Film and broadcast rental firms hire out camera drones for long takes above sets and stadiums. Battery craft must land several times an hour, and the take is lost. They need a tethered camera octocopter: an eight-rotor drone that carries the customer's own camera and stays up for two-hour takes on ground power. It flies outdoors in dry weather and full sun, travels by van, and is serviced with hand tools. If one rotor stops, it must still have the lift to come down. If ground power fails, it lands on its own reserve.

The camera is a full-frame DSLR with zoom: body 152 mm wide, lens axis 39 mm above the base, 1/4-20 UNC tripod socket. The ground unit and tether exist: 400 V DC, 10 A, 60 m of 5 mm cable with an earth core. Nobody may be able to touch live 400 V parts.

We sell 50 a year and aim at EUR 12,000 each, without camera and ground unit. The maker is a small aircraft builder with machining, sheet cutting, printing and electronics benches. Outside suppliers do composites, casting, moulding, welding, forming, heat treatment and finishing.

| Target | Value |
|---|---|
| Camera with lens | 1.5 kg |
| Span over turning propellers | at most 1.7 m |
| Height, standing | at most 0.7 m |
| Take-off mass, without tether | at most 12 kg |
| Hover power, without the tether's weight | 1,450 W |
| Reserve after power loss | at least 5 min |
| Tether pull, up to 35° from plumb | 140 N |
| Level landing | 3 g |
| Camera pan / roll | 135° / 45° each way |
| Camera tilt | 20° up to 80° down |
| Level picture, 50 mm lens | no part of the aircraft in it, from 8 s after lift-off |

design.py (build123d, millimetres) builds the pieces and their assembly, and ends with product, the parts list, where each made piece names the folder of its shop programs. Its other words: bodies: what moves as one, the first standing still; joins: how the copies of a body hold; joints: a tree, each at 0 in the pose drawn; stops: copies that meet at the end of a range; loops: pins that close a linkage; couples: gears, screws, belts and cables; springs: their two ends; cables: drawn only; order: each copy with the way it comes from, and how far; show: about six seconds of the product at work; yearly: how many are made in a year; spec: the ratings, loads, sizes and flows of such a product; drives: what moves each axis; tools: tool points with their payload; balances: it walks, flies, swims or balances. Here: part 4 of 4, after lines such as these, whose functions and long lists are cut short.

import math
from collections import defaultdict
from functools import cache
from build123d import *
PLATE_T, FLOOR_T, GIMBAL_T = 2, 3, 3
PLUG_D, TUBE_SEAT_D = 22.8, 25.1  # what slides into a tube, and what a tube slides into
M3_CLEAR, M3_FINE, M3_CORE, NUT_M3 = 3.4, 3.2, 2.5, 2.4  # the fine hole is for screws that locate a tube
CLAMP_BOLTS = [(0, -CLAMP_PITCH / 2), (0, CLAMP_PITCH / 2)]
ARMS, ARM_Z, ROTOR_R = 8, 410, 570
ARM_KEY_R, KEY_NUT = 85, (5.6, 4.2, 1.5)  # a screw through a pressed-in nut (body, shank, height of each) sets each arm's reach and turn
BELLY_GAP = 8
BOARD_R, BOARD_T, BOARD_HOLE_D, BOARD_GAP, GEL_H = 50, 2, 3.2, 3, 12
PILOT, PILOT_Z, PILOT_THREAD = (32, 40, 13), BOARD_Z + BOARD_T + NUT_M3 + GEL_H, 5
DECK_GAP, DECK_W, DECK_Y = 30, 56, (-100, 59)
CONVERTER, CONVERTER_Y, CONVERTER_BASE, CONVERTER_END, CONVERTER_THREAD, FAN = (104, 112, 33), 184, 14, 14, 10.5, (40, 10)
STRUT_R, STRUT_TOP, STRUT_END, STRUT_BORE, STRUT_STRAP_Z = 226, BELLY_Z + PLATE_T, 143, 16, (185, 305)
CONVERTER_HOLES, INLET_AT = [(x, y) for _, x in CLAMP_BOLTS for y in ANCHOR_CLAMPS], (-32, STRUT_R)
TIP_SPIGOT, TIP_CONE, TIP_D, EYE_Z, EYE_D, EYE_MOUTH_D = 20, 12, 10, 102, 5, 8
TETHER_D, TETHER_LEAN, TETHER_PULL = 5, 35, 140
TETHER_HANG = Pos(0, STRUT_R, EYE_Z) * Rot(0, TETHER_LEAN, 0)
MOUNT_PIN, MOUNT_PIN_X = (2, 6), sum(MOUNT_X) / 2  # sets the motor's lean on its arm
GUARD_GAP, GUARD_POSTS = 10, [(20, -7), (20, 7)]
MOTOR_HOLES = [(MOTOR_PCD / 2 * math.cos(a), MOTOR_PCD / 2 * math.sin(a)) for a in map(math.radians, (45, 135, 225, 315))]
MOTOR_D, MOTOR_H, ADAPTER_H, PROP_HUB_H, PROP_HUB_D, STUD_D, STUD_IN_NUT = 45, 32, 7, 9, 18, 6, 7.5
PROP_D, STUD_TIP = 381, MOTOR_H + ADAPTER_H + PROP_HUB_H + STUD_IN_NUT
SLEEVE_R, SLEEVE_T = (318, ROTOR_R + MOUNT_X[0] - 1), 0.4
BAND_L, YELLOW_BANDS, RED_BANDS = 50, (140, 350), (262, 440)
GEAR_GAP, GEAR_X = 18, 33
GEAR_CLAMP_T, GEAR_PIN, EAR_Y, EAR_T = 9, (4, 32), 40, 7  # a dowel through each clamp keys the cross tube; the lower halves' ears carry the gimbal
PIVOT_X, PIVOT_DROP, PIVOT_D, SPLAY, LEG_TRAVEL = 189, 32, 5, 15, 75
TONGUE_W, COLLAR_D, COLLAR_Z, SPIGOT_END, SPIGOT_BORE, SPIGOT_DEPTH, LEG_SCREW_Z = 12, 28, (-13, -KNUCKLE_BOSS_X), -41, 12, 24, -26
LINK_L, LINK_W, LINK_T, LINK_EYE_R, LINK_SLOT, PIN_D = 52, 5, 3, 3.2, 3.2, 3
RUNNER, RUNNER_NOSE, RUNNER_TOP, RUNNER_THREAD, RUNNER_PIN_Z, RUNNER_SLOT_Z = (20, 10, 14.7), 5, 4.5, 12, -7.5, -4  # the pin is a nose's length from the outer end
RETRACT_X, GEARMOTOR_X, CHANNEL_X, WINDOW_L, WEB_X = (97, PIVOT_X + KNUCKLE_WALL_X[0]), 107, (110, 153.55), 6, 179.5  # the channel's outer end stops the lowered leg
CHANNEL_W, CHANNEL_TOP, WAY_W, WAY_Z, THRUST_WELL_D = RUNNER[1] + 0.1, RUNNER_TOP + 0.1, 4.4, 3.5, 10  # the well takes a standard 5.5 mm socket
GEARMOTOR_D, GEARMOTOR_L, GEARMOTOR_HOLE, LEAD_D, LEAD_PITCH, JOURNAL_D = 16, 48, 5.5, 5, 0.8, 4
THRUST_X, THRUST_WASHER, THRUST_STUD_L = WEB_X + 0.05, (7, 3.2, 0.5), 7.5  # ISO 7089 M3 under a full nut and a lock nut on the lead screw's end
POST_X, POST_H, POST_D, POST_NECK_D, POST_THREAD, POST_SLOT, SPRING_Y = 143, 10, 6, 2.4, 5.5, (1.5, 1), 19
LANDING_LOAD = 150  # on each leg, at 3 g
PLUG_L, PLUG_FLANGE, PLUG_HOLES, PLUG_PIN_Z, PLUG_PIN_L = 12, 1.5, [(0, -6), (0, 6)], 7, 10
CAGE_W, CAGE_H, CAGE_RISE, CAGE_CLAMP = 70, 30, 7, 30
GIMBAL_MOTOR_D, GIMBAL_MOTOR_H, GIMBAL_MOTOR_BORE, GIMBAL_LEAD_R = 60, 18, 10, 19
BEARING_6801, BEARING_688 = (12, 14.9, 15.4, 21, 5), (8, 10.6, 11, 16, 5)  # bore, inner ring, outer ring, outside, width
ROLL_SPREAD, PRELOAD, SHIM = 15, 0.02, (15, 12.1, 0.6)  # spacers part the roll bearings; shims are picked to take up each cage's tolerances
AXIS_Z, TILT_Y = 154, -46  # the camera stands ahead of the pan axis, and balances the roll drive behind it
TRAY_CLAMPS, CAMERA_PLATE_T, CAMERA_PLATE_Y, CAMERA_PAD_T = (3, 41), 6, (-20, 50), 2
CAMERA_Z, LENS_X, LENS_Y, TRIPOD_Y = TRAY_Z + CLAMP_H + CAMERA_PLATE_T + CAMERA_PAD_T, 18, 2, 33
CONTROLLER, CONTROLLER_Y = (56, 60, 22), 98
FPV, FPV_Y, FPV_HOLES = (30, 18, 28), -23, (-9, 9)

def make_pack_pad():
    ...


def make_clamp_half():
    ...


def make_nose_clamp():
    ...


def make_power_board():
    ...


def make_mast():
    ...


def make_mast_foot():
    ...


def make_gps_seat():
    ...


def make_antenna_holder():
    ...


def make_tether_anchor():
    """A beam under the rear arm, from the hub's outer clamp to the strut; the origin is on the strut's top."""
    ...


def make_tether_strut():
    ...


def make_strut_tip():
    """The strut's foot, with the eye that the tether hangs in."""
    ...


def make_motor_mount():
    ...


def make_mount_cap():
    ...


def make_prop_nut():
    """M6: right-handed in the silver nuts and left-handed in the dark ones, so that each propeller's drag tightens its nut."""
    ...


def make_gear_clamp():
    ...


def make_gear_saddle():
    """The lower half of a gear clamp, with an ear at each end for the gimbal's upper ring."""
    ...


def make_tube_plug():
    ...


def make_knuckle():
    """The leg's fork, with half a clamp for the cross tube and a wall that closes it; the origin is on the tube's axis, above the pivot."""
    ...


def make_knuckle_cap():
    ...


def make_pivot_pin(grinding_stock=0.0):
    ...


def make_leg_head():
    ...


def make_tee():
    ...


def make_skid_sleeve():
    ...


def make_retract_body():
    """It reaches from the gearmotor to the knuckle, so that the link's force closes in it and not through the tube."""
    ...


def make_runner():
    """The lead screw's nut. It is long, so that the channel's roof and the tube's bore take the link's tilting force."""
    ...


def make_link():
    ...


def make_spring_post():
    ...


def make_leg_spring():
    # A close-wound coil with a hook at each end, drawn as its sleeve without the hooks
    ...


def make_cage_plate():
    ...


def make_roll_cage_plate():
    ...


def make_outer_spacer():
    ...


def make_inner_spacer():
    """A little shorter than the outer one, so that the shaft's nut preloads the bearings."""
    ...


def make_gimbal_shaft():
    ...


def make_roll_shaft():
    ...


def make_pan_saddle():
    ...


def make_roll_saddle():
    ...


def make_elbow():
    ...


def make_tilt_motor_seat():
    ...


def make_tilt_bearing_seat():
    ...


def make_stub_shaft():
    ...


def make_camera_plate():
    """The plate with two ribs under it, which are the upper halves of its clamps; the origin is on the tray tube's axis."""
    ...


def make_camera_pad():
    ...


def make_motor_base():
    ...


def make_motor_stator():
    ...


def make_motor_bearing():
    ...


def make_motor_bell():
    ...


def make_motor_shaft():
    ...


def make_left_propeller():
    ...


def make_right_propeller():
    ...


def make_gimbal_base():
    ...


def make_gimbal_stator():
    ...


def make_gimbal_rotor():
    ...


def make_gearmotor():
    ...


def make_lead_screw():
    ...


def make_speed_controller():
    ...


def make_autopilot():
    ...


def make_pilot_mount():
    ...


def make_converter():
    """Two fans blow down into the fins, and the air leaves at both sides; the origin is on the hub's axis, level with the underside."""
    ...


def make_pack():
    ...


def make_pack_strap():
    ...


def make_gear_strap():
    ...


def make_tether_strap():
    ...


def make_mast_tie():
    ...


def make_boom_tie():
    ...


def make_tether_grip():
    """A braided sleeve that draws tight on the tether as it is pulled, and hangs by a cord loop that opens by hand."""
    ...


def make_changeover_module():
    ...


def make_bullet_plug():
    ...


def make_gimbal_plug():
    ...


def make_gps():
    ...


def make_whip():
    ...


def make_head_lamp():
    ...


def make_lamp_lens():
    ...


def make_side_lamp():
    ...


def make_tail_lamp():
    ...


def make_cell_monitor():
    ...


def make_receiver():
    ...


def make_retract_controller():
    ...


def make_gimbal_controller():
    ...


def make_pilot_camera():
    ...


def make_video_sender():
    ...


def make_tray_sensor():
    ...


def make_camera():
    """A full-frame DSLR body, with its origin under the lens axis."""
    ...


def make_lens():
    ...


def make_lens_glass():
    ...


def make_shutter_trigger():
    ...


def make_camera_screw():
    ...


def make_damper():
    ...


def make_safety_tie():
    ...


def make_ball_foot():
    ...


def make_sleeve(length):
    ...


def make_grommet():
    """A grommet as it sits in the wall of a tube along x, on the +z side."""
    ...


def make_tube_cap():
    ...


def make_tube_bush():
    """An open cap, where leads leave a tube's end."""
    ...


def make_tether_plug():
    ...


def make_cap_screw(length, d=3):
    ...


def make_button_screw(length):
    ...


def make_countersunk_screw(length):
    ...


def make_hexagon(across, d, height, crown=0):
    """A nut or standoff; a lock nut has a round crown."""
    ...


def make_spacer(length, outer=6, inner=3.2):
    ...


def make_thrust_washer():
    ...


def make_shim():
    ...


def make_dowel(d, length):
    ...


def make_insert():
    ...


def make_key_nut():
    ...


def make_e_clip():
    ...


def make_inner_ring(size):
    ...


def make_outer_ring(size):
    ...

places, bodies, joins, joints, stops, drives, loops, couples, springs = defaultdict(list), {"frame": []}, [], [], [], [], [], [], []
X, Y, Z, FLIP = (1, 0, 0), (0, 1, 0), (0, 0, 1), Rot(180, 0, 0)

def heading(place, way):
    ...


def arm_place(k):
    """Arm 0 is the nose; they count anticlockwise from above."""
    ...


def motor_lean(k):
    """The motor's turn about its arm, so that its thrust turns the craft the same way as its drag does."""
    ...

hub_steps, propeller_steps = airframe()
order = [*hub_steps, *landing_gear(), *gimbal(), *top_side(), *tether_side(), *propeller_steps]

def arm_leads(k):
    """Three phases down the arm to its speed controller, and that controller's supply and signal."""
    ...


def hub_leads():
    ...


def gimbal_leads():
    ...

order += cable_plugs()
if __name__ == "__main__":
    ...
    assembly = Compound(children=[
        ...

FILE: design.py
        *[at * make_tether_strut() for at in places["Tether strut"]],  # Tether strut
        *[at * make_mast() for at in places["Mast"]],  # Mast
        *[at * make_clamp_half() for at in places["Clamp half"]],  # Clamp half
        *[at * make_nose_clamp() for at in places["Nose clamp"]],  # Nose clamp
        *[at * make_gear_clamp() for at in places["Gear clamp"]],  # Gear clamp
        *[at * make_gear_saddle() for at in places["Gear saddle"]],  # Gear saddle
        *[at * make_knuckle_cap() for at in places["Knuckle cap"]],  # Knuckle cap

        *[at * make_knuckle() for at in places["Knuckle"]],  # Knuckle
        *[at * make_motor_mount() for at in places["Motor mount"]],  # Motor mount
        *[at * make_motor_mount() for at in places["Front motor mount"]],  # Front motor mount
        *[at * make_mount_cap() for at in places["Mount cap"]],  # Mount cap
        *[at * make_mount_cap() for at in places["Front mount cap"]],  # Front mount cap
        *[at * make_prop_nut() for at in places["Prop nut"]],  # Prop nut
        *[at * make_prop_nut() for at in places["Dark prop nut"]],  # Dark prop nut
        *[at * make_mast_foot() for at in places["Mast foot"]],  # Mast foot
        *[at * make_tether_anchor() for at in places["Tether anchor"]],  # Tether anchor
        *[at * make_strut_tip() for at in places["Strut tip"]],  # Strut tip
        *[at * make_tube_plug() for at in places["Tube plug"]],  # Tube plug
        *[at * make_retract_body() for at in places["Retract body"]],  # Retract body
        *[at * make_cage_plate() for at in places["Cage plate"]],  # Cage plate
        *[at * make_roll_cage_plate() for at in places["Roll cage plate"]],  # Roll cage plate
        *[at * make_outer_spacer() for at in places["Outer spacer"]],  # Outer spacer
        *[at * make_inner_spacer() for at in places["Inner spacer"]],  # Inner spacer
        *[at * make_pan_saddle() for at in places["Pan saddle"]],  # Pan saddle
        *[at * make_roll_saddle() for at in places["Roll saddle"]],  # Roll saddle
        *[at * make_elbow() for at in places["Elbow"]],  # Elbow
        *[at * make_tilt_motor_seat() for at in places["Tilt motor seat"]],  # Tilt motor seat
        *[at * make_tilt_bearing_seat() for at in places["Tilt bearing seat"]],  # Tilt bearing seat
        *[at * make_camera_plate() for at in places["Camera plate"]],  # Camera plate
        *[at * make_leg_head() for at in places["Leg head"]],  # Leg head
        *[at * make_gps_seat() for at in places["GPS seat"]],  # GPS seat
        *[at * make_link() for at in places["Link"]],  # Link
        *[at * make_runner() for at in places["Runner"]],  # Runner
        *[at * make_pivot_pin() for at in places["Pivot pin"]],  # Pivot pin
        *[at * make_gimbal_shaft() for at in places["Gimbal shaft"]],  # Gimbal shaft
        *[at * make_roll_shaft() for at in places["Roll shaft"]],  # Roll shaft
        *[at * make_stub_shaft() for at in places["Stub shaft"]],  # Stub shaft
        *[at * make_spring_post() for at in places["Spring post"]],  # Spring post
        *[at * make_leg_spring() for at in places["Leg spring"]],  # Leg spring
        *[at * make_tee() for at in places["Tee"]],  # Tee
        *[at * make_antenna_holder() for at in places["Antenna holder"]],  # Antenna holder
        *[at * make_skid_sleeve() for at in places["Skid sleeve"]],  # Skid sleeve
        *[at * make_camera_pad() for at in places["Camera pad"]],  # Camera pad
        *[at * make_pack_pad() for at in places["Pack pad"]],  # Pack pad
        *[at * make_power_board() for at in places["Power board"]],  # Power board
        *[at * make_motor_base() for at in places["Motor base"]],  # Motor base
        *[at * make_motor_stator() for at in places["Motor stator"]],  # Motor stator
        *[at * make_motor_bearing() for at in places["Motor bearing"]],  # Motor bearing
        *[at * make_motor_bell() for at in places["Motor bell"]],  # Motor bell
        *[at * make_motor_shaft() for at in places["Motor shaft"]],  # Motor shaft
        *[at * make_motor_shaft() for at in places["Left-hand motor shaft"]],  # Left-hand motor shaft
        *[at * make_left_propeller() for at in places["Left propeller"]],  # Left propeller
        *[at * make_right_propeller() for at in places["Right propeller"]],  # Right propeller
        *[at * make_gimbal_base() for at in places["Gimbal motor base"]],  # Gimbal motor base
        *[at * make_gimbal_stator() for at in places["Gimbal stator"]],  # Gimbal stator
        *[at * make_gimbal_rotor() for at in places["Gimbal rotor"]],  # Gimbal rotor
        *[at * make_gearmotor() for at in places["Gearmotor"]],  # Gearmotor
        *[at * make_lead_screw() for at in places["Lead screw"]],  # Lead screw
        *[at * make_speed_controller() for at in places["Speed controller"]],  # Speed controller
        *[at * make_autopilot() for at in places["Autopilot"]],  # Autopilot
        *[at * make_converter() for at in places["Converter"]],  # Converter
        *[at * make_pack() for at in places["Pack"]],  # Pack
        *[at * make_changeover_module() for at in places["Changeover module"]],  # Changeover module
        *[at * make_cell_monitor() for at in places["Cell monitor"]],  # Cell monitor
        *[at * make_bullet_plug() for at in places["Red bullet plug"]],  # Red bullet plug
        *[at * make_bullet_plug() for at in places["Black bullet plug"]],  # Black bullet plug
        *[at * make_gimbal_plug() for at in places["Gimbal plug"]],  # Gimbal plug
        *[at * make_tether_plug() for at in places["Tether plug"]],  # Tether plug
        *[at * make_tether_plug() for at in places["Inlet plug"]],  # Inlet plug
        *[at * make_gps() for at in places["GPS"]],  # GPS
        *[at * make_whip() for at in places["Whip"]],  # Whip
        *[at * make_receiver() for at in places["Receiver"]],  # Receiver
        *[at * make_head_lamp() for at in places["Head lamp"]],  # Head lamp
        *[at * make_lamp_lens() for at in places["Lamp lens"]],  # Lamp lens
        *[at * make_side_lamp() for at in places["Side lamp"]],  # Side lamp
        *[at * make_tail_lamp() for at in places["Tail lamp"]],  # Tail lamp
        *[at * make_retract_controller() for at in places["Retract controller"]],  # Retract controller
        *[at * make_gimbal_controller() for at in places["Gimbal controller"]],  # Gimbal controller
        *[at * make_pilot_camera() for at in places["Pilot camera"]],  # Pilot camera
        *[at * make_video_sender() for at in places["Video sender"]],  # Video sender
        *[at * make_tray_sensor() for at in places["Tray sensor"]],  # Tray sensor
        *[at * make_camera() for at in places["Camera"]],  # Camera
        *[at * make_lens() for at in places["Lens"]],  # Lens
        *[at * make_lens_glass() for at in places["Lens glass"]],  # Lens glass
        *[at * make_shutter_trigger() for at in places["Shutter trigger"]],  # Shutter trigger
        *[at * make_camera_screw() for at in places["Camera screw"]],  # Camera screw
        *[at * make_damper() for at in places["Damper"]],  # Damper
        *[at * make_ball_foot() for at in places["Ball foot"]],  # Ball foot
        *[at * make_grommet() for at in places["Grommet"]],  # Grommet
        *[at * make_tube_cap() for at in places["Tube cap"]],  # Tube cap
        *[at * make_tube_bush() for at in places["Tube bush"]],  # Tube bush
        *[at * make_safety_tie() for at in places["Safety tie"]],  # Safety tie
        *[at * make_pack_strap() for at in places["Pack strap"]],  # Pack strap
        *[at * make_gear_strap() for at in places["Gear strap"]],  # Gear strap
        *[at * make_tether_strap() for at in places["Tether strap"]],  # Tether strap
        *[at * make_mast_tie() for at in places["Mast tie"]],  # Mast tie
        *[at * make_boom_tie() for at in places["Boom tie"]],  # Boom tie
        *[at * make_sleeve(SLEEVE_R[1] - SLEEVE_R[0]) for at in places["White sleeve"]],  # White sleeve
        *[at * make_sleeve(BAND_L) for at in places["Yellow band"]],  # Yellow band
        *[at * make_sleeve(BAND_L) for at in places["Red band"]],  # Red band
        *[at * make_tether_grip() for at in places["Tether grip"]],  # Tether grip
        *[at * make_cap_screw(40) for at in places["Clamp bolt"]],  # Clamp bolt
        *[at * make_cap_screw(35) for at in places["Clamp screw"]],  # Clamp screw
        *[at * make_cap_screw(50) for at in places["Belly bolt"]],  # Belly bolt
        *[at * make_cap_screw(30) for at in places["Strut bolt"]],  # Strut bolt
        *[at * make_cap_screw(20) for at in places["Mount screw"]],  # Mount screw
        *[at * make_cap_screw(14) for at in places["Elbow screw"]],  # Elbow screw
        *[at * make_cap_screw(12) for at in places["Knuckle screw"]],  # Knuckle screw
        *[at * make_cap_screw(10) for at in places["Ring screw"]],  # Ring screw
        *[at * make_cap_screw(8) for at in places["Motor screw"]],  # Motor screw
        *[at * make_cap_screw(6, 2) for at in places["Gearmotor screw"]],  # Gearmotor screw
        *[at * make_button_screw(8) for at in places["Plate screw"]],  # Plate screw
        *[at * make_button_screw(6) for at in places["Pilot screw"]],  # Pilot screw
        *[at * make_button_screw(6) for at in places["Tube screw"]],  # Tube screw
        *[at * make_button_screw(5) for at in places["Cheek screw"]],  # Cheek screw
        *[at * make_button_screw(10) for at in places["Saddle screw"]],  # Saddle screw
        *[at * make_cap_screw(14) for at in places["Board screw"]],  # Board screw
        *[at * make_button_screw(12) for at in places["Tilt screw"]],  # Tilt screw
        *[at * make_button_screw(16) for at in places["Guard screw"]],  # Guard screw
        *[at * make_countersunk_screw(8) for at in places["Flange screw"]],  # Flange screw
        *[at * make_hexagon(5.5, 3, NUT_M3, 1.6) for at in places["Lock nut"]],  # Lock nut
        *[at * make_hexagon(5.5, 3, NUT_M3) for at in places["Thrust nut"]],  # Thrust nut
        *[at * make_hexagon(5.5, 3, NUT_M3) for at in places["Board nut"]],  # Board nut
        *[at * make_hexagon(18, 12, 6) for at in places["Shaft nut"]],  # Shaft nut
        *[at * make_hexagon(10, 6, 5.2, 1.8) for at in places["Stub nut"]],  # Stub nut
        *[at * make_thrust_washer() for at in places["Thrust washer"]],  # Thrust washer
        *[at * make_shim() for at in places["Shim"]],  # Shim
        *[at * make_dowel(PIN_D, RUNNER[1]) for at in places["Runner pin"]],  # Runner pin
        *[at * make_dowel(PIN_D, TONGUE_W) for at in places["Lever pin"]],  # Lever pin
        *[at * make_dowel(PIN_D, PLUG_PIN_L) for at in places["Plug pin"]],  # Plug pin
        *[at * make_dowel(*GEAR_PIN) for at in places["Gear pin"]],  # Gear pin
        *[at * make_dowel(*MOUNT_PIN) for at in places["Mount pin"]],  # Mount pin
        *[at * make_e_clip() for at in places["E-clip"]],  # E-clip
        *[at * make_insert() for at in places["Insert"]],  # Insert
        *[at * make_key_nut() for at in places["Key nut"]],  # Key nut
        *[at * make_inner_ring(BEARING_6801) for at in places["Cage bearing inner ring"]],  # Cage bearing inner ring
        *[at * make_outer_ring(BEARING_6801) for at in places["Cage bearing outer ring"]],  # Cage bearing outer ring
        *[at * make_inner_ring(BEARING_688) for at in places["Tilt bearing inner ring"]],  # Tilt bearing inner ring
        *[at * make_outer_ring(BEARING_688) for at in places["Tilt bearing outer ring"]],  # Tilt bearing outer ring
        *[at * make_hexagon(5.5, 3, GEAR_GAP) for at in places["Gear standoff"]],  # Gear standoff
        *[at * make_hexagon(5.5, 3, DECK_GAP) for at in places["Deck standoff"]],  # Deck standoff
        *[at * make_hexagon(5.5, 3, BOARD_GAP) for at in places["Board standoff"]],  # Board standoff
        *[at * make_pilot_mount() for at in places["Pilot mount"]],  # Pilot mount
        *[at * make_hexagon(5.5, 3, CAGE_H - CAGE_RISE - GIMBAL_T) for at in places["Pan post"]],  # Pan post
        *[at * make_hexagon(5.5, 3, CAGE_H + ROLL_SPREAD) for at in places["Roll post"]],  # Roll post
        *[at * make_spacer(BELLY_GAP) for at in places["Belly spacer"]],  # Belly spacer
        *[at * make_spacer(CAGE_RISE) for at in places["Cage spacer"]],  # Cage spacer
        *[at * make_spacer(GUARD_GAP) for at in places["Guard spacer"]],  # Guard spacer
        *[at * make_spacer(GUARD_GAP) for at in places["Front guard spacer"]],  # Front guard spacer
    ])

LAMINATE, ALUMINIUM, STRONG_ALUMINIUM, STAINLESS = "phenolic laminate", "aluminium 6061-T6", "aluminium 7075-T6", "stainless steel 303"
GLASS_LAMINATE, HARD_STAINLESS = "G10 laminate", "stainless steel 420"
CARBON, TUBE_BLACK, BLACK = "#1b1b1d plastic", "#2b2927 anodised aluminium", "#1d1d1f anodised aluminium"
ORANGE, GOLD, SILVER = "#e07a1c anodised aluminium", "#d9b040 anodised aluminium", "#cfcfcb anodised aluminium"
OUTRUNNER = "brushless outrunner motor 4014, 370 rpm/V, 22.2 V 25 A 550 W, 12 slots and 14 poles"
GIMBAL_MOTOR = "hollow-shaft brushless gimbal motor 60 x 18, 25 V 1 A, 12 slots and 14 poles, with ring encoder"
GEARMOTOR = "geared DC motor 16 mm, 12 V 0.8 A, 270 rpm, 0.09 N m, with Hall encoder, thrust bearing and hardened M5 threaded shaft with an M3 end"
DSLR = "full-frame DSLR camera with zoom lens"


def made(folder, material, finish, **more):
    return {"folder": folder, "material": material, "finish": finish, **more}


def bought(name, finish, grams, material, **more):
    # A unit of many materials is listed with its chief or its outer one
    return {"bought": name, "finish": finish, "grams": grams, "material": material, **more}


def thread(d, pitch, start, end, male=False):
    return {"male": male, "d": d, "pitch": pitch, "from": list(start), "to": list(end)}


def tapped(points, mouth, floor):
    return [thread(3, 0.5, (x, y, mouth), (x, y, floor)) for x, y in points]


GRAMS_PER_MM = {"aluminium": 0.055, "brass": 0.16}


def standoff(length, material, finish):
    return bought(f"hexagon standoff M3 x {length}, {material}", finish, round(length * GRAMS_PER_MM[material], 1), material,
                  threads=tapped([(0, 0)], 0, length))


def spacer(length, material, finish):
    return bought(f"round spacer 6 x 3.2 x {length}, {material}", finish, round(length * GRAMS_PER_MM[material], 1), material)


def flight(turns, seconds, **moves):
    return {"move": {**{f"rotor {k + 1}": 360 * turns for k in range(ARMS)}, **{name.replace("_", " "): value for name, value in moves.items()}},
            "seconds": seconds}


product = {
    "name": "Tethered camera octocopter",
    "yearly": 50,
    "pieces": {
        "Top plate": made("top_plate", LAMINATE, CARBON),
        "Bottom plate": made("bottom_plate", GLASS_LAMINATE, CARBON),
        "Belly plate": made("belly_plate", LAMINATE, CARBON),
        "Deck": made("deck", LAMINATE, CARBON),
        "Gear plate": made("gear_plate", LAMINATE, CARBON),
        "Upper ring": made("upper_ring", LAMINATE, CARBON),
        "Lower ring": made("lower_ring", LAMINATE, CARBON),
        "Motor plate": made("motor_plate", LAMINATE, CARBON),
        "Tilt cheek": made("tilt_cheek", LAMINATE, CARBON),
        "Drive upright": made("drive_upright", LAMINATE, CARBON),
        "Idle upright": made("idle_upright", LAMINATE, CARBON),
        "Arm": made("arm", "carbon fibre", CARBON),
        "Cross tube": made("cross_tube", STRONG_ALUMINIUM, TUBE_BLACK),
        "Leg tube": made("leg_tube", ALUMINIUM, TUBE_BLACK),
        "Skid": made("skid", ALUMINIUM, TUBE_BLACK),
        "Boom": made("boom", ALUMINIUM, TUBE_BLACK),
        "Drop tube": made("drop_tube", ALUMINIUM, TUBE_BLACK),
        "Roll bar": made("roll_bar", ALUMINIUM, TUBE_BLACK),
        "Side arm": made("side_arm", ALUMINIUM, TUBE_BLACK),
        "Tray tube": made("tray_tube", ALUMINIUM, TUBE_BLACK),
        "Tether strut": made("tether_strut", ALUMINIUM, TUBE_BLACK),
        "Mast": made("mast", STRONG_ALUMINIUM, TUBE_BLACK),
        "Clamp half": made("clamp_half", "PA6-GF30", CARBON),
        "Nose clamp": made("nose_clamp", ALUMINIUM, GOLD),
        "Gear clamp": made("gear_clamp", ALUMINIUM, BLACK),
        "Gear saddle": made("gear_saddle", ALUMINIUM, BLACK),
        "Knuckle cap": made("knuckle_cap", ALUMINIUM, BLACK),
        "Knuckle": made("knuckle", STRONG_ALUMINIUM, BLACK),
        "Motor mount": made("motor_mount", ALUMINIUM, BLACK),
        "Front motor mount": made("motor_mount", ALUMINIUM, ORANGE),
        "Mount cap": made("mount_cap", ALUMINIUM, BLACK),
        "Front mount cap": made("mount_cap", ALUMINIUM, ORANGE),
        "Prop nut": made("prop_nut", ALUMINIUM, SILVER),
        "Dark prop nut": made("dark_prop_nut", ALUMINIUM, BLACK),
        "Mast foot": made("mast_foot", ALUMINIUM, BLACK),
        "Tether anchor": made("tether_anchor", ALUMINIUM, BLACK),
        "Strut tip": made("strut_tip", ALUMINIUM, BLACK),
        "Tube plug": made("tube_plug", ALUMINIUM, BLACK),
        "Retract body": made("retract_body", ALUMINIUM, BLACK,
                             threads=[thread(3, 0.5, (POST_X, way * PLUG_D / 2, 0), (POST_X, way * CHANNEL_W / 2, 0)) for way in (-1, 1)]),
        "Cage plate": made("cage_plate", ALUMINIUM, SILVER),
        "Roll cage plate": made("roll_cage_plate", ALUMINIUM, BLACK),
        "Outer spacer": made("outer_spacer", ALUMINIUM, "aluminium"),
        "Inner spacer": made("inner_spacer", ALUMINIUM, "aluminium"),
        "Pan saddle": made("pan_saddle", ALUMINIUM, BLACK),
        "Roll saddle": made("roll_saddle", ALUMINIUM, BLACK),
        "Elbow": made("elbow", ALUMINIUM, BLACK),
        "Tilt motor seat": made("tilt_motor_seat", ALUMINIUM, SILVER),
        "Tilt bearing seat": made("tilt_bearing_seat", ALUMINIUM, BLACK),
        "Camera plate": made("camera_plate", ALUMINIUM, BLACK),
        "Leg head": made("leg_head", ALUMINIUM, BLACK, threads=[thread(3, 0.5, (0, way * PLUG_D / 2, LEG_SCREW_Z),
                (0, way * SPIGOT_BORE / 2, LEG_SCREW_Z)) for way in (-1, 1)]),
        "GPS seat": made("gps_seat", ALUMINIUM, SILVER),
        "Link": made("link", HARD_STAINLESS, "blackened steel"),
        "Runner": made("runner", "brass C360", "brass"),
        "Pivot pin": made("pivot_pin", HARD_STAINLESS, "stainless steel"),
        "Gimbal shaft": made("gimbal_shaft", STAINLESS, "stainless steel"),
        "Roll shaft": made("roll_shaft", STAINLESS, "stainless steel"),
        "Stub shaft": made("stub_shaft", STAINLESS, "stainless steel"),
        "Spring post": made("spring_post", STAINLESS, "stainless steel", threads=[thread(3, 0.5, (0, 0, 0), (0, 0, -POST_THREAD), male=True)]),
        "Leg spring": made("leg_spring", "stainless steel 304", "stainless steel"),
        "Tee": made("tee", "ASA", CARBON),
        "Antenna holder": made("antenna_holder", "ASA", CARBON),
        "Skid sleeve": made("skid_sleeve", "rubber EPDM", "black rubber"),
        "Camera pad": made("camera_pad", "rubber EPDM", "black rubber"),
        "Pack pad": made("pack_pad", "foam", "black foam"),
        "Power board": made("power_board", "FR4", "green plastic"),
        "Motor base": bought(OUTRUNNER, BLACK, 20, "aluminium", threads=tapped(MOTOR_HOLES, 0, 5)),
        "Motor stator": bought(OUTRUNNER, "copper", 76, "copper"),
        "Motor bearing": bought(OUTRUNNER, "steel", 1, "steel"),
        "Motor bell": bought(OUTRUNNER, TUBE_BLACK, 41, "steel"),
        "Motor shaft": bought(OUTRUNNER, SILVER, 11, "steel", threads=[thread(STUD_D, 1, (0, 0, STUD_TIP - 12), (0, 0, STUD_TIP), male=True)]),
        "Left-hand motor shaft": bought(OUTRUNNER, SILVER, 11, "steel",
                                        threads=[{**thread(STUD_D, 1, (0, 0, STUD_TIP - 12), (0, 0, STUD_TIP), male=True), "left": True}]),
        "Left propeller": bought("carbon propeller 15 x 5.5 inch, anticlockwise", "#3d362e plastic", 24, "carbon fibre"),
        "Right propeller": bought("carbon propeller 15 x 5.5 inch, clockwise", "#3d362e plastic", 24, "carbon fibre"),
        "Gimbal motor base": bought(GIMBAL_MOTOR, SILVER, 28, "aluminium", threads=tapped(MOTOR_HOLES, 0, 5.6)),
        "Gimbal stator": bought(GIMBAL_MOTOR, "copper", 62, "copper"),
        "Gimbal rotor": bought(GIMBAL_MOTOR, TUBE_BLACK, 60, "steel", threads=tapped(MOTOR_HOLES, GIMBAL_MOTOR_H, GIMBAL_MOTOR_H - 5.6)),
        "Gearmotor": bought(GEARMOTOR, "steel", 36, "steel", threads=[thread(2, 0.4, (x, 0, 0), (x, 0, -4)) for x in (-GEARMOTOR_HOLE, GEARMOTOR_HOLE)]),
        "Lead screw": bought(GEARMOTOR, "stainless steel", 9, "stainless steel 420",
                             threads=[thread(LEAD_D, LEAD_PITCH, (0, 0, 1), (0, 0, CHANNEL_X[1] - GEARMOTOR_X - 0.2), male=True),
                                      thread(3, 0.5, (0, 0, THRUST_X - GEARMOTOR_X), (0, 0, THRUST_X - GEARMOTOR_X + THRUST_STUD_L), male=True)]),
        "Speed controller": bought("brushless speed controller 6S 40 A with heat sink, 5 V 2 A output, and bullet sockets for supply and phases", CARBON, 26, "plastic"),
        "Autopilot": bought("autopilot 5 V with two supply inputs, inertial unit and barometer", "#55585c plastic", 38, "plastic"),
        "Converter": bought("isolated tether converter 400 V to 25.6 V 3000 W with push-pull inlet, fuse, earthed case, filter, ideal output diode, status output "
                            "and two 40 mm fans", BLACK, 620, "aluminium", threads=tapped(CONVERTER_HOLES, 0, CONVERTER_THREAD)),
        "Pack": bought("lithium polymer battery 6S 22.2 V 10 Ah 25C with protection and thermistor", "#c9a95c plastic", 1380, "plastic"),
        "Changeover module": bought("MOSFET ideal diode and current sensor 30 V 250 A, 0.6 milliohm with its 150 A slow fuse, in a ribbed aluminium case",
                                    "#d9d6cc paint", 36, "aluminium"),
        "Cell monitor": bought("cell voltage monitor 6S", CARBON, 9, "plastic"),
        "Red bullet plug": bought("8 mm bullet connector pair 250 A, red", "#b3251c plastic", 12, "plastic"),
        "Black bullet plug": bought("8 mm bullet connector pair 250 A, black", CARBON, 12, "plastic"),
        "Gimbal plug": bought("XT60 connector pair", "#d9a520 plastic", 7, "plastic"),
        "Tether plug": bought("keyed push-pull plug, 2 poles and earth, 400 V 10 A", CARBON, 18, "plastic"),
        "Inlet plug": bought("keyed push-pull plug with touch-proof socket contacts, 2 poles and earth, 400 V 10 A", CARBON, 18, "plastic"),
        "GPS": bought("GPS and compass module 5 V", "#cfcabb plastic", 22, "plastic"),
        "Whip": bought("receiver whip antenna in its tube", "#d0301e plastic", 2, "plastic"),
        "Receiver": bought("radio receiver 5 V, 16 channels", "#4a4c4c plastic", 14, "plastic"),
        "Head lamp": bought("twin LED lamp 12 V 1 W", CARBON, 3, "plastic"),
        "Lamp lens": bought("twin LED lamp 12 V 1 W", "white plastic", 0.1, "plastic"),
        "Side lamp": bought("amber LED lamp 12 V 0.5 W", "#e0a92a plastic", 2, "plastic"),
        "Tail lamp": bought("red LED strip 5 V 0.5 W", "#3a2724 plastic", 1.5, "plastic"),
        "Retract controller": bought("two-channel retract controller 12 V 2 A with overload cut-off", CARBON, 24, "plastic"),
        "Gimbal controller": bought("three-axis brushless gimbal controller 25 V 3 A with encoder inputs and video switch", CARBON, 55, "plastic",
                                    threads=tapped([(y, x) for x, y in CLAMP_BOLTS], CONTROLLER[2], CONTROLLER[2] - 7)),
        "Pilot camera": bought("board camera 12 V with lens", "#2b2926 plastic", 22, "plastic", threads=tapped([(x, 0) for x in FPV_HOLES], 0, -6.5)),
        "Video sender": bought("video transmitter 12 V 5.8 GHz with rod antenna", CARBON, 28, "plastic"),
        "Tray sensor": bought("gimbal inertial sensor 5 V on foam tape", "#6b665a plastic", 5, "plastic"),
        "Camera": bought(DSLR, "#232323 plastic", 880, "plastic", threads=[thread(6.35, 1.27, (0, TRIPOD_Y, 0), (0, TRIPOD_Y, 7))]),
        "Lens": bought(DSLR, "#1c1b1a plastic", 600, "plastic"),
        "Lens glass": bought(DSLR, "#26302c glass", 20, "glass"),
        "Shutter trigger": bought("infrared shutter trigger 5 V", "#c9b52a plastic", 3, "plastic"),
        "Camera screw": bought("camera screw 1/4-20 UNC x 13", "stainless steel", 7, "stainless steel",
                               threads=[thread(6.35, 1.27, (0, 0, -6), (0, 0, -CAMERA_PLATE_T - CAMERA_PAD_T - 5), male=True)]),
        "Damper": bought("rubber damping ball 15 x 16, 300 g", "black rubber", 2, "rubber"),
        "Ball foot": bought("rubber ball end cap 22 for 12 mm tube", "black rubber", 5, "rubber"),
        "Grommet": bought("rubber grommet 8 for a 10 mm hole", "black rubber", 0.3, "rubber"),
        "Tube cap": bought("ribbed end cap for 25 x 1 tube", CARBON, 1.5, "LDPE"),
        "Tube bush": bought("ribbed open bush for 25 x 1 tube", CARBON, 0.8, "LDPE"),
        "Safety tie": bought("cable tie 2.5 x 100", CARBON, 0.2, "nylon", flexible=True),
        "Pack strap": bought("hook-and-loop strap 20 x 350", "black fabric", 6, "fabric"),
        "Gear strap": bought("hook-and-loop strap 20 x 150", "#34363c fabric", 3, "fabric"),
        "Tether strap": bought("hook-and-loop strap 20 x 150", "#34363c fabric", 3, "fabric"),
        "Mast tie": bought("cable tie 2.5 x 100", CARBON, 0.2, "nylon", flexible=True),
        "Boom tie": bought("cable tie 2.5 x 140", CARBON, 0.3, "nylon", flexible=True),
        "White sleeve": bought("heat-shrink sleeve 25, white", "white plastic", 6, "plastic"),
        "Yellow band": bought("heat-shrink sleeve 25, yellow", "#c9b020 plastic", 2, "plastic"),
        "Red band": bought("heat-shrink sleeve 25, red", "#b3251c plastic", 2, "plastic"),
        "Tether grip": bought("braided aramid cable grip for 4 to 6 mm cable, with soft shackle, 1 kN", "black fabric", 3, "aramid"),
        "Clamp bolt": {"bought": "ISO4762 M3x40"},
        "Clamp screw": {"bought": "ISO4762 M3x35"},
        "Belly bolt": {"bought": "ISO4762 M3x50"},
        "Strut bolt": {"bought": "ISO4762 M3x30"},
        "Mount screw": {"bought": "ISO4762 M3x20"},
        "Elbow screw": {"bought": "ISO4762 M3x14"},
        "Knuckle screw": {"bought": "ISO4762 M3x12"},
        "Ring screw": {"bought": "ISO4762 M3x10"},
        "Motor screw": {"bought": "ISO4762 M3x8"},
        "Gearmotor screw": {"bought": "ISO4762 M2x6"},
        "Plate screw": {"bought": "ISO7380 M3x8"},
        "Pilot screw": {"bought": "ISO7380 M3x6"},
        "Tube screw": {"bought": "ISO7380 M3x6"},
        "Cheek screw": {"bought": "ISO7380 M3x5", "finish": "stainless steel"},
        "Saddle screw": {"bought": "ISO7380 M3x10"},
        "Board screw": {"bought": "ISO4762 M3x14"},
        "Tilt screw": {"bought": "ISO7380 M3x12"},
        "Guard screw": {"bought": "ISO7380 M3x16"},
        "Flange screw": {"bought": "ISO10642 M3x8"},
        "Lock nut": {"bought": "ISO10511 M3"},
        "Thrust nut": {"bought": "ISO4032 M3"},
        "Board nut": {"bought": "ISO4032 M3"},
        "Shaft nut": {"bought": "ISO4035 M12x1"},
        "Stub nut": {"bought": "ISO7040 M6"},
        "Thrust washer": {"bought": "ISO7089 M3"},
        "Shim": bought("shim rings 12 x 15 x 0.1, up to twelve, as the gap needs", "steel", 0.3, "steel"),
        "Runner pin": {"bought": "ISO2338 3x10"},
        "Lever pin": {"bought": "ISO2338 3x12"},
        "Plug pin": {"bought": "ISO2338 3x10"},
        "Gear pin": {"bought": "ISO2338 4x32"},
        "Mount pin": {"bought": "ISO2338 2x6"},
        "E-clip": {"bought": "DIN6799 3.2"},
        "Insert": {"bought": "INSERT M3x6"},
        "Key nut": bought("knurled broaching nut M3 for laminate, 4.2 mm hole", "zinc steel", 0.3, "steel", threads=tapped([(0, 0)], -KEY_NUT[2], KEY_NUT[2])),
        "Cage bearing inner ring": {"bought": "BEARING 6801"},
        "Cage bearing outer ring": {"bought": "BEARING 6801"},
        "Tilt bearing inner ring": {"bought": "BEARING 688"},
        "Tilt bearing outer ring": {"bought": "BEARING 688"},
        "Gear standoff": standoff(GEAR_GAP, "aluminium", BLACK),
        "Deck standoff": standoff(DECK_GAP, "aluminium", BLACK),
        "Board standoff": standoff(BOARD_GAP, "brass", "brass"),
        "Pilot mount": bought("silicone gel vibration mount 7 x 12, 0.2 N/mm, with an M3 brass insert in each end", "black rubber", 1, "silicone",
                              threads=[*tapped([(0, 0)], 0, PILOT_THREAD), *tapped([(0, 0)], GEL_H, GEL_H - PILOT_THREAD)]),
        "Pan post": standoff(CAGE_H - CAGE_RISE - GIMBAL_T, "brass", "brass"),
        "Roll post": standoff(CAGE_H + ROLL_SPREAD, "aluminium", BLACK),
        "Belly spacer": spacer(BELLY_GAP, "aluminium", BLACK),
        "Cage spacer": spacer(CAGE_RISE, "aluminium", BLACK),
        "Guard spacer": spacer(GUARD_GAP, "aluminium", BLACK),
        "Front guard spacer": spacer(GUARD_GAP, "aluminium", ORANGE),
    },
    "bodies": bodies,
    "joins": joins,  # screws in metal threads, spring posts and both shaft nuts also get threadlocker, which is not listed
    "joints": joints,
    "stops": stops,
    "loops": loops,
    "couples": couples,
    "springs": springs,
    "drives": drives,
    "tools": [{"on": "Camera plate-1", "at": [LENS_X - 7, TILT_Y, AXIS_Z], "payload_kg": 1.5}],
    "balances": True,
    # Rails
    #   400 V, 7.5 A: ground unit -> tether -> inlet plug -> converter (fuse and filter inside). The tether's third core earths the converter's case; its output is isolated.
    #   25.6 V, 57 A in hover, 200 A for seconds: converter (120 A) and pack (through a 150 A slow fuse and a 250 A ideal diode) -> 250 A bullet plugs -> power board.
    #     The main leads are 8 AWG silicone wire. They and the speed controllers' supply leads are soldered into the preheated board before it is mounted, and plug in.
    #     A full pack gives 25.2 V, so it rests until the converter sags or fails; its module then loses 2 W in hover.
    #   25.6 V, 3 A fused: power board -> pan shaft's bore -> XT60 plug -> gimbal controller, which makes 12 V and 5 V for the pilot camera, video sender and sensors.
    #   12 V, 2 A: a regulator on the power board behind its own 2 A fuse -> retract controller, head and side lamps.
    #   5 V, 1.5 A: a regulator on the power board behind its own 1 A fuse -> autopilot, GPS, receiver. The autopilot's second input takes 5 V from a speed controller.
    #   No two sockets on the power board are alike: gimbal JST XH 2-pin, retracts XH 3-pin, lamps PH 2-pin, receiver PH 3-pin, autopilot PH 5-pin.
    # Loads
    #   Rotor motors, 25 A: three 16 AWG phases in each arm <- 40 A speed controller <- 16 AWG pair from the power board, and a signal lead from the autopilot. No encoders or brakes.
    #   Tail lamps: a pair down the arm from its speed controller's 5 V output. Converter's status and the module's current sensor: one lead each to the autopilot.
    #   Pan motor and encoder: two leads down the pan shaft's bore to the gimbal controller. Roll motor and encoder: two leads behind the controller.
    #   Tilt motor and encoder, tray sensor, camera video: five leads through drop tube, roll shaft, roll bar and side arms.
    #   Leg gearmotors with their Hall sensors: one lead each, out of the cross tube to the retract controller, which counts the raised end from the lowered stop.
    #   Receiver: supply and serial line through the power board to the autopilot, a lead down the pan shaft, coax to the whips, and a hanging lead to the shutter trigger. Cell monitor and GPS: one lead each to the autopilot.
    # Stop: the transmitter's switch disarms all speed controllers; the ground unit switches the tether; the bullet plugs part the pack.
    # A lead of several cores (tether, encoder, sensor, signal, gearmotor) is drawn as one cable or one pair, without its small plugs
    "cables": [*[cable for k in range(ARMS) for cable in arm_leads(k)], *hub_leads(), *gimbal_leads()],
    "order": order,
    "show": [flight(3, 1), flight(8, 1.5, left_leg=LEG_TRAVEL, right_leg=LEG_TRAVEL), flight(12, 1.2, pan=60, tilt=45),
             flight(16, 1.2, pan=-60, tilt=85, roll=20), flight(19, 1, pan=0, tilt=0, roll=-20),
             flight(23, 1.3, roll=0, left_leg=0, right_leg=0)],
    "spec": {"grams": 9000,
             "volts": 400, "watts": 1450,
             "loads": [*[{"on": f"Tee-{k}", "newtons": LANDING_LOAD, "way": [0, 0, 1]} for k in (1, 2)],  # a firm landing on both skids
                       {"on": "Strut tip-1", "newtons": TETHER_PULL, "way": heading(TETHER_HANG, (0, 0, -1)), "at": [0, STRUT_R, EYE_Z]},  # all spare thrust on a taut tether
                       {"on": "Motor base-1", "newtons": 28, "way": heading(arm_place(0) * motor_lean(0), Z)}]},  # a rotor's full thrust
}
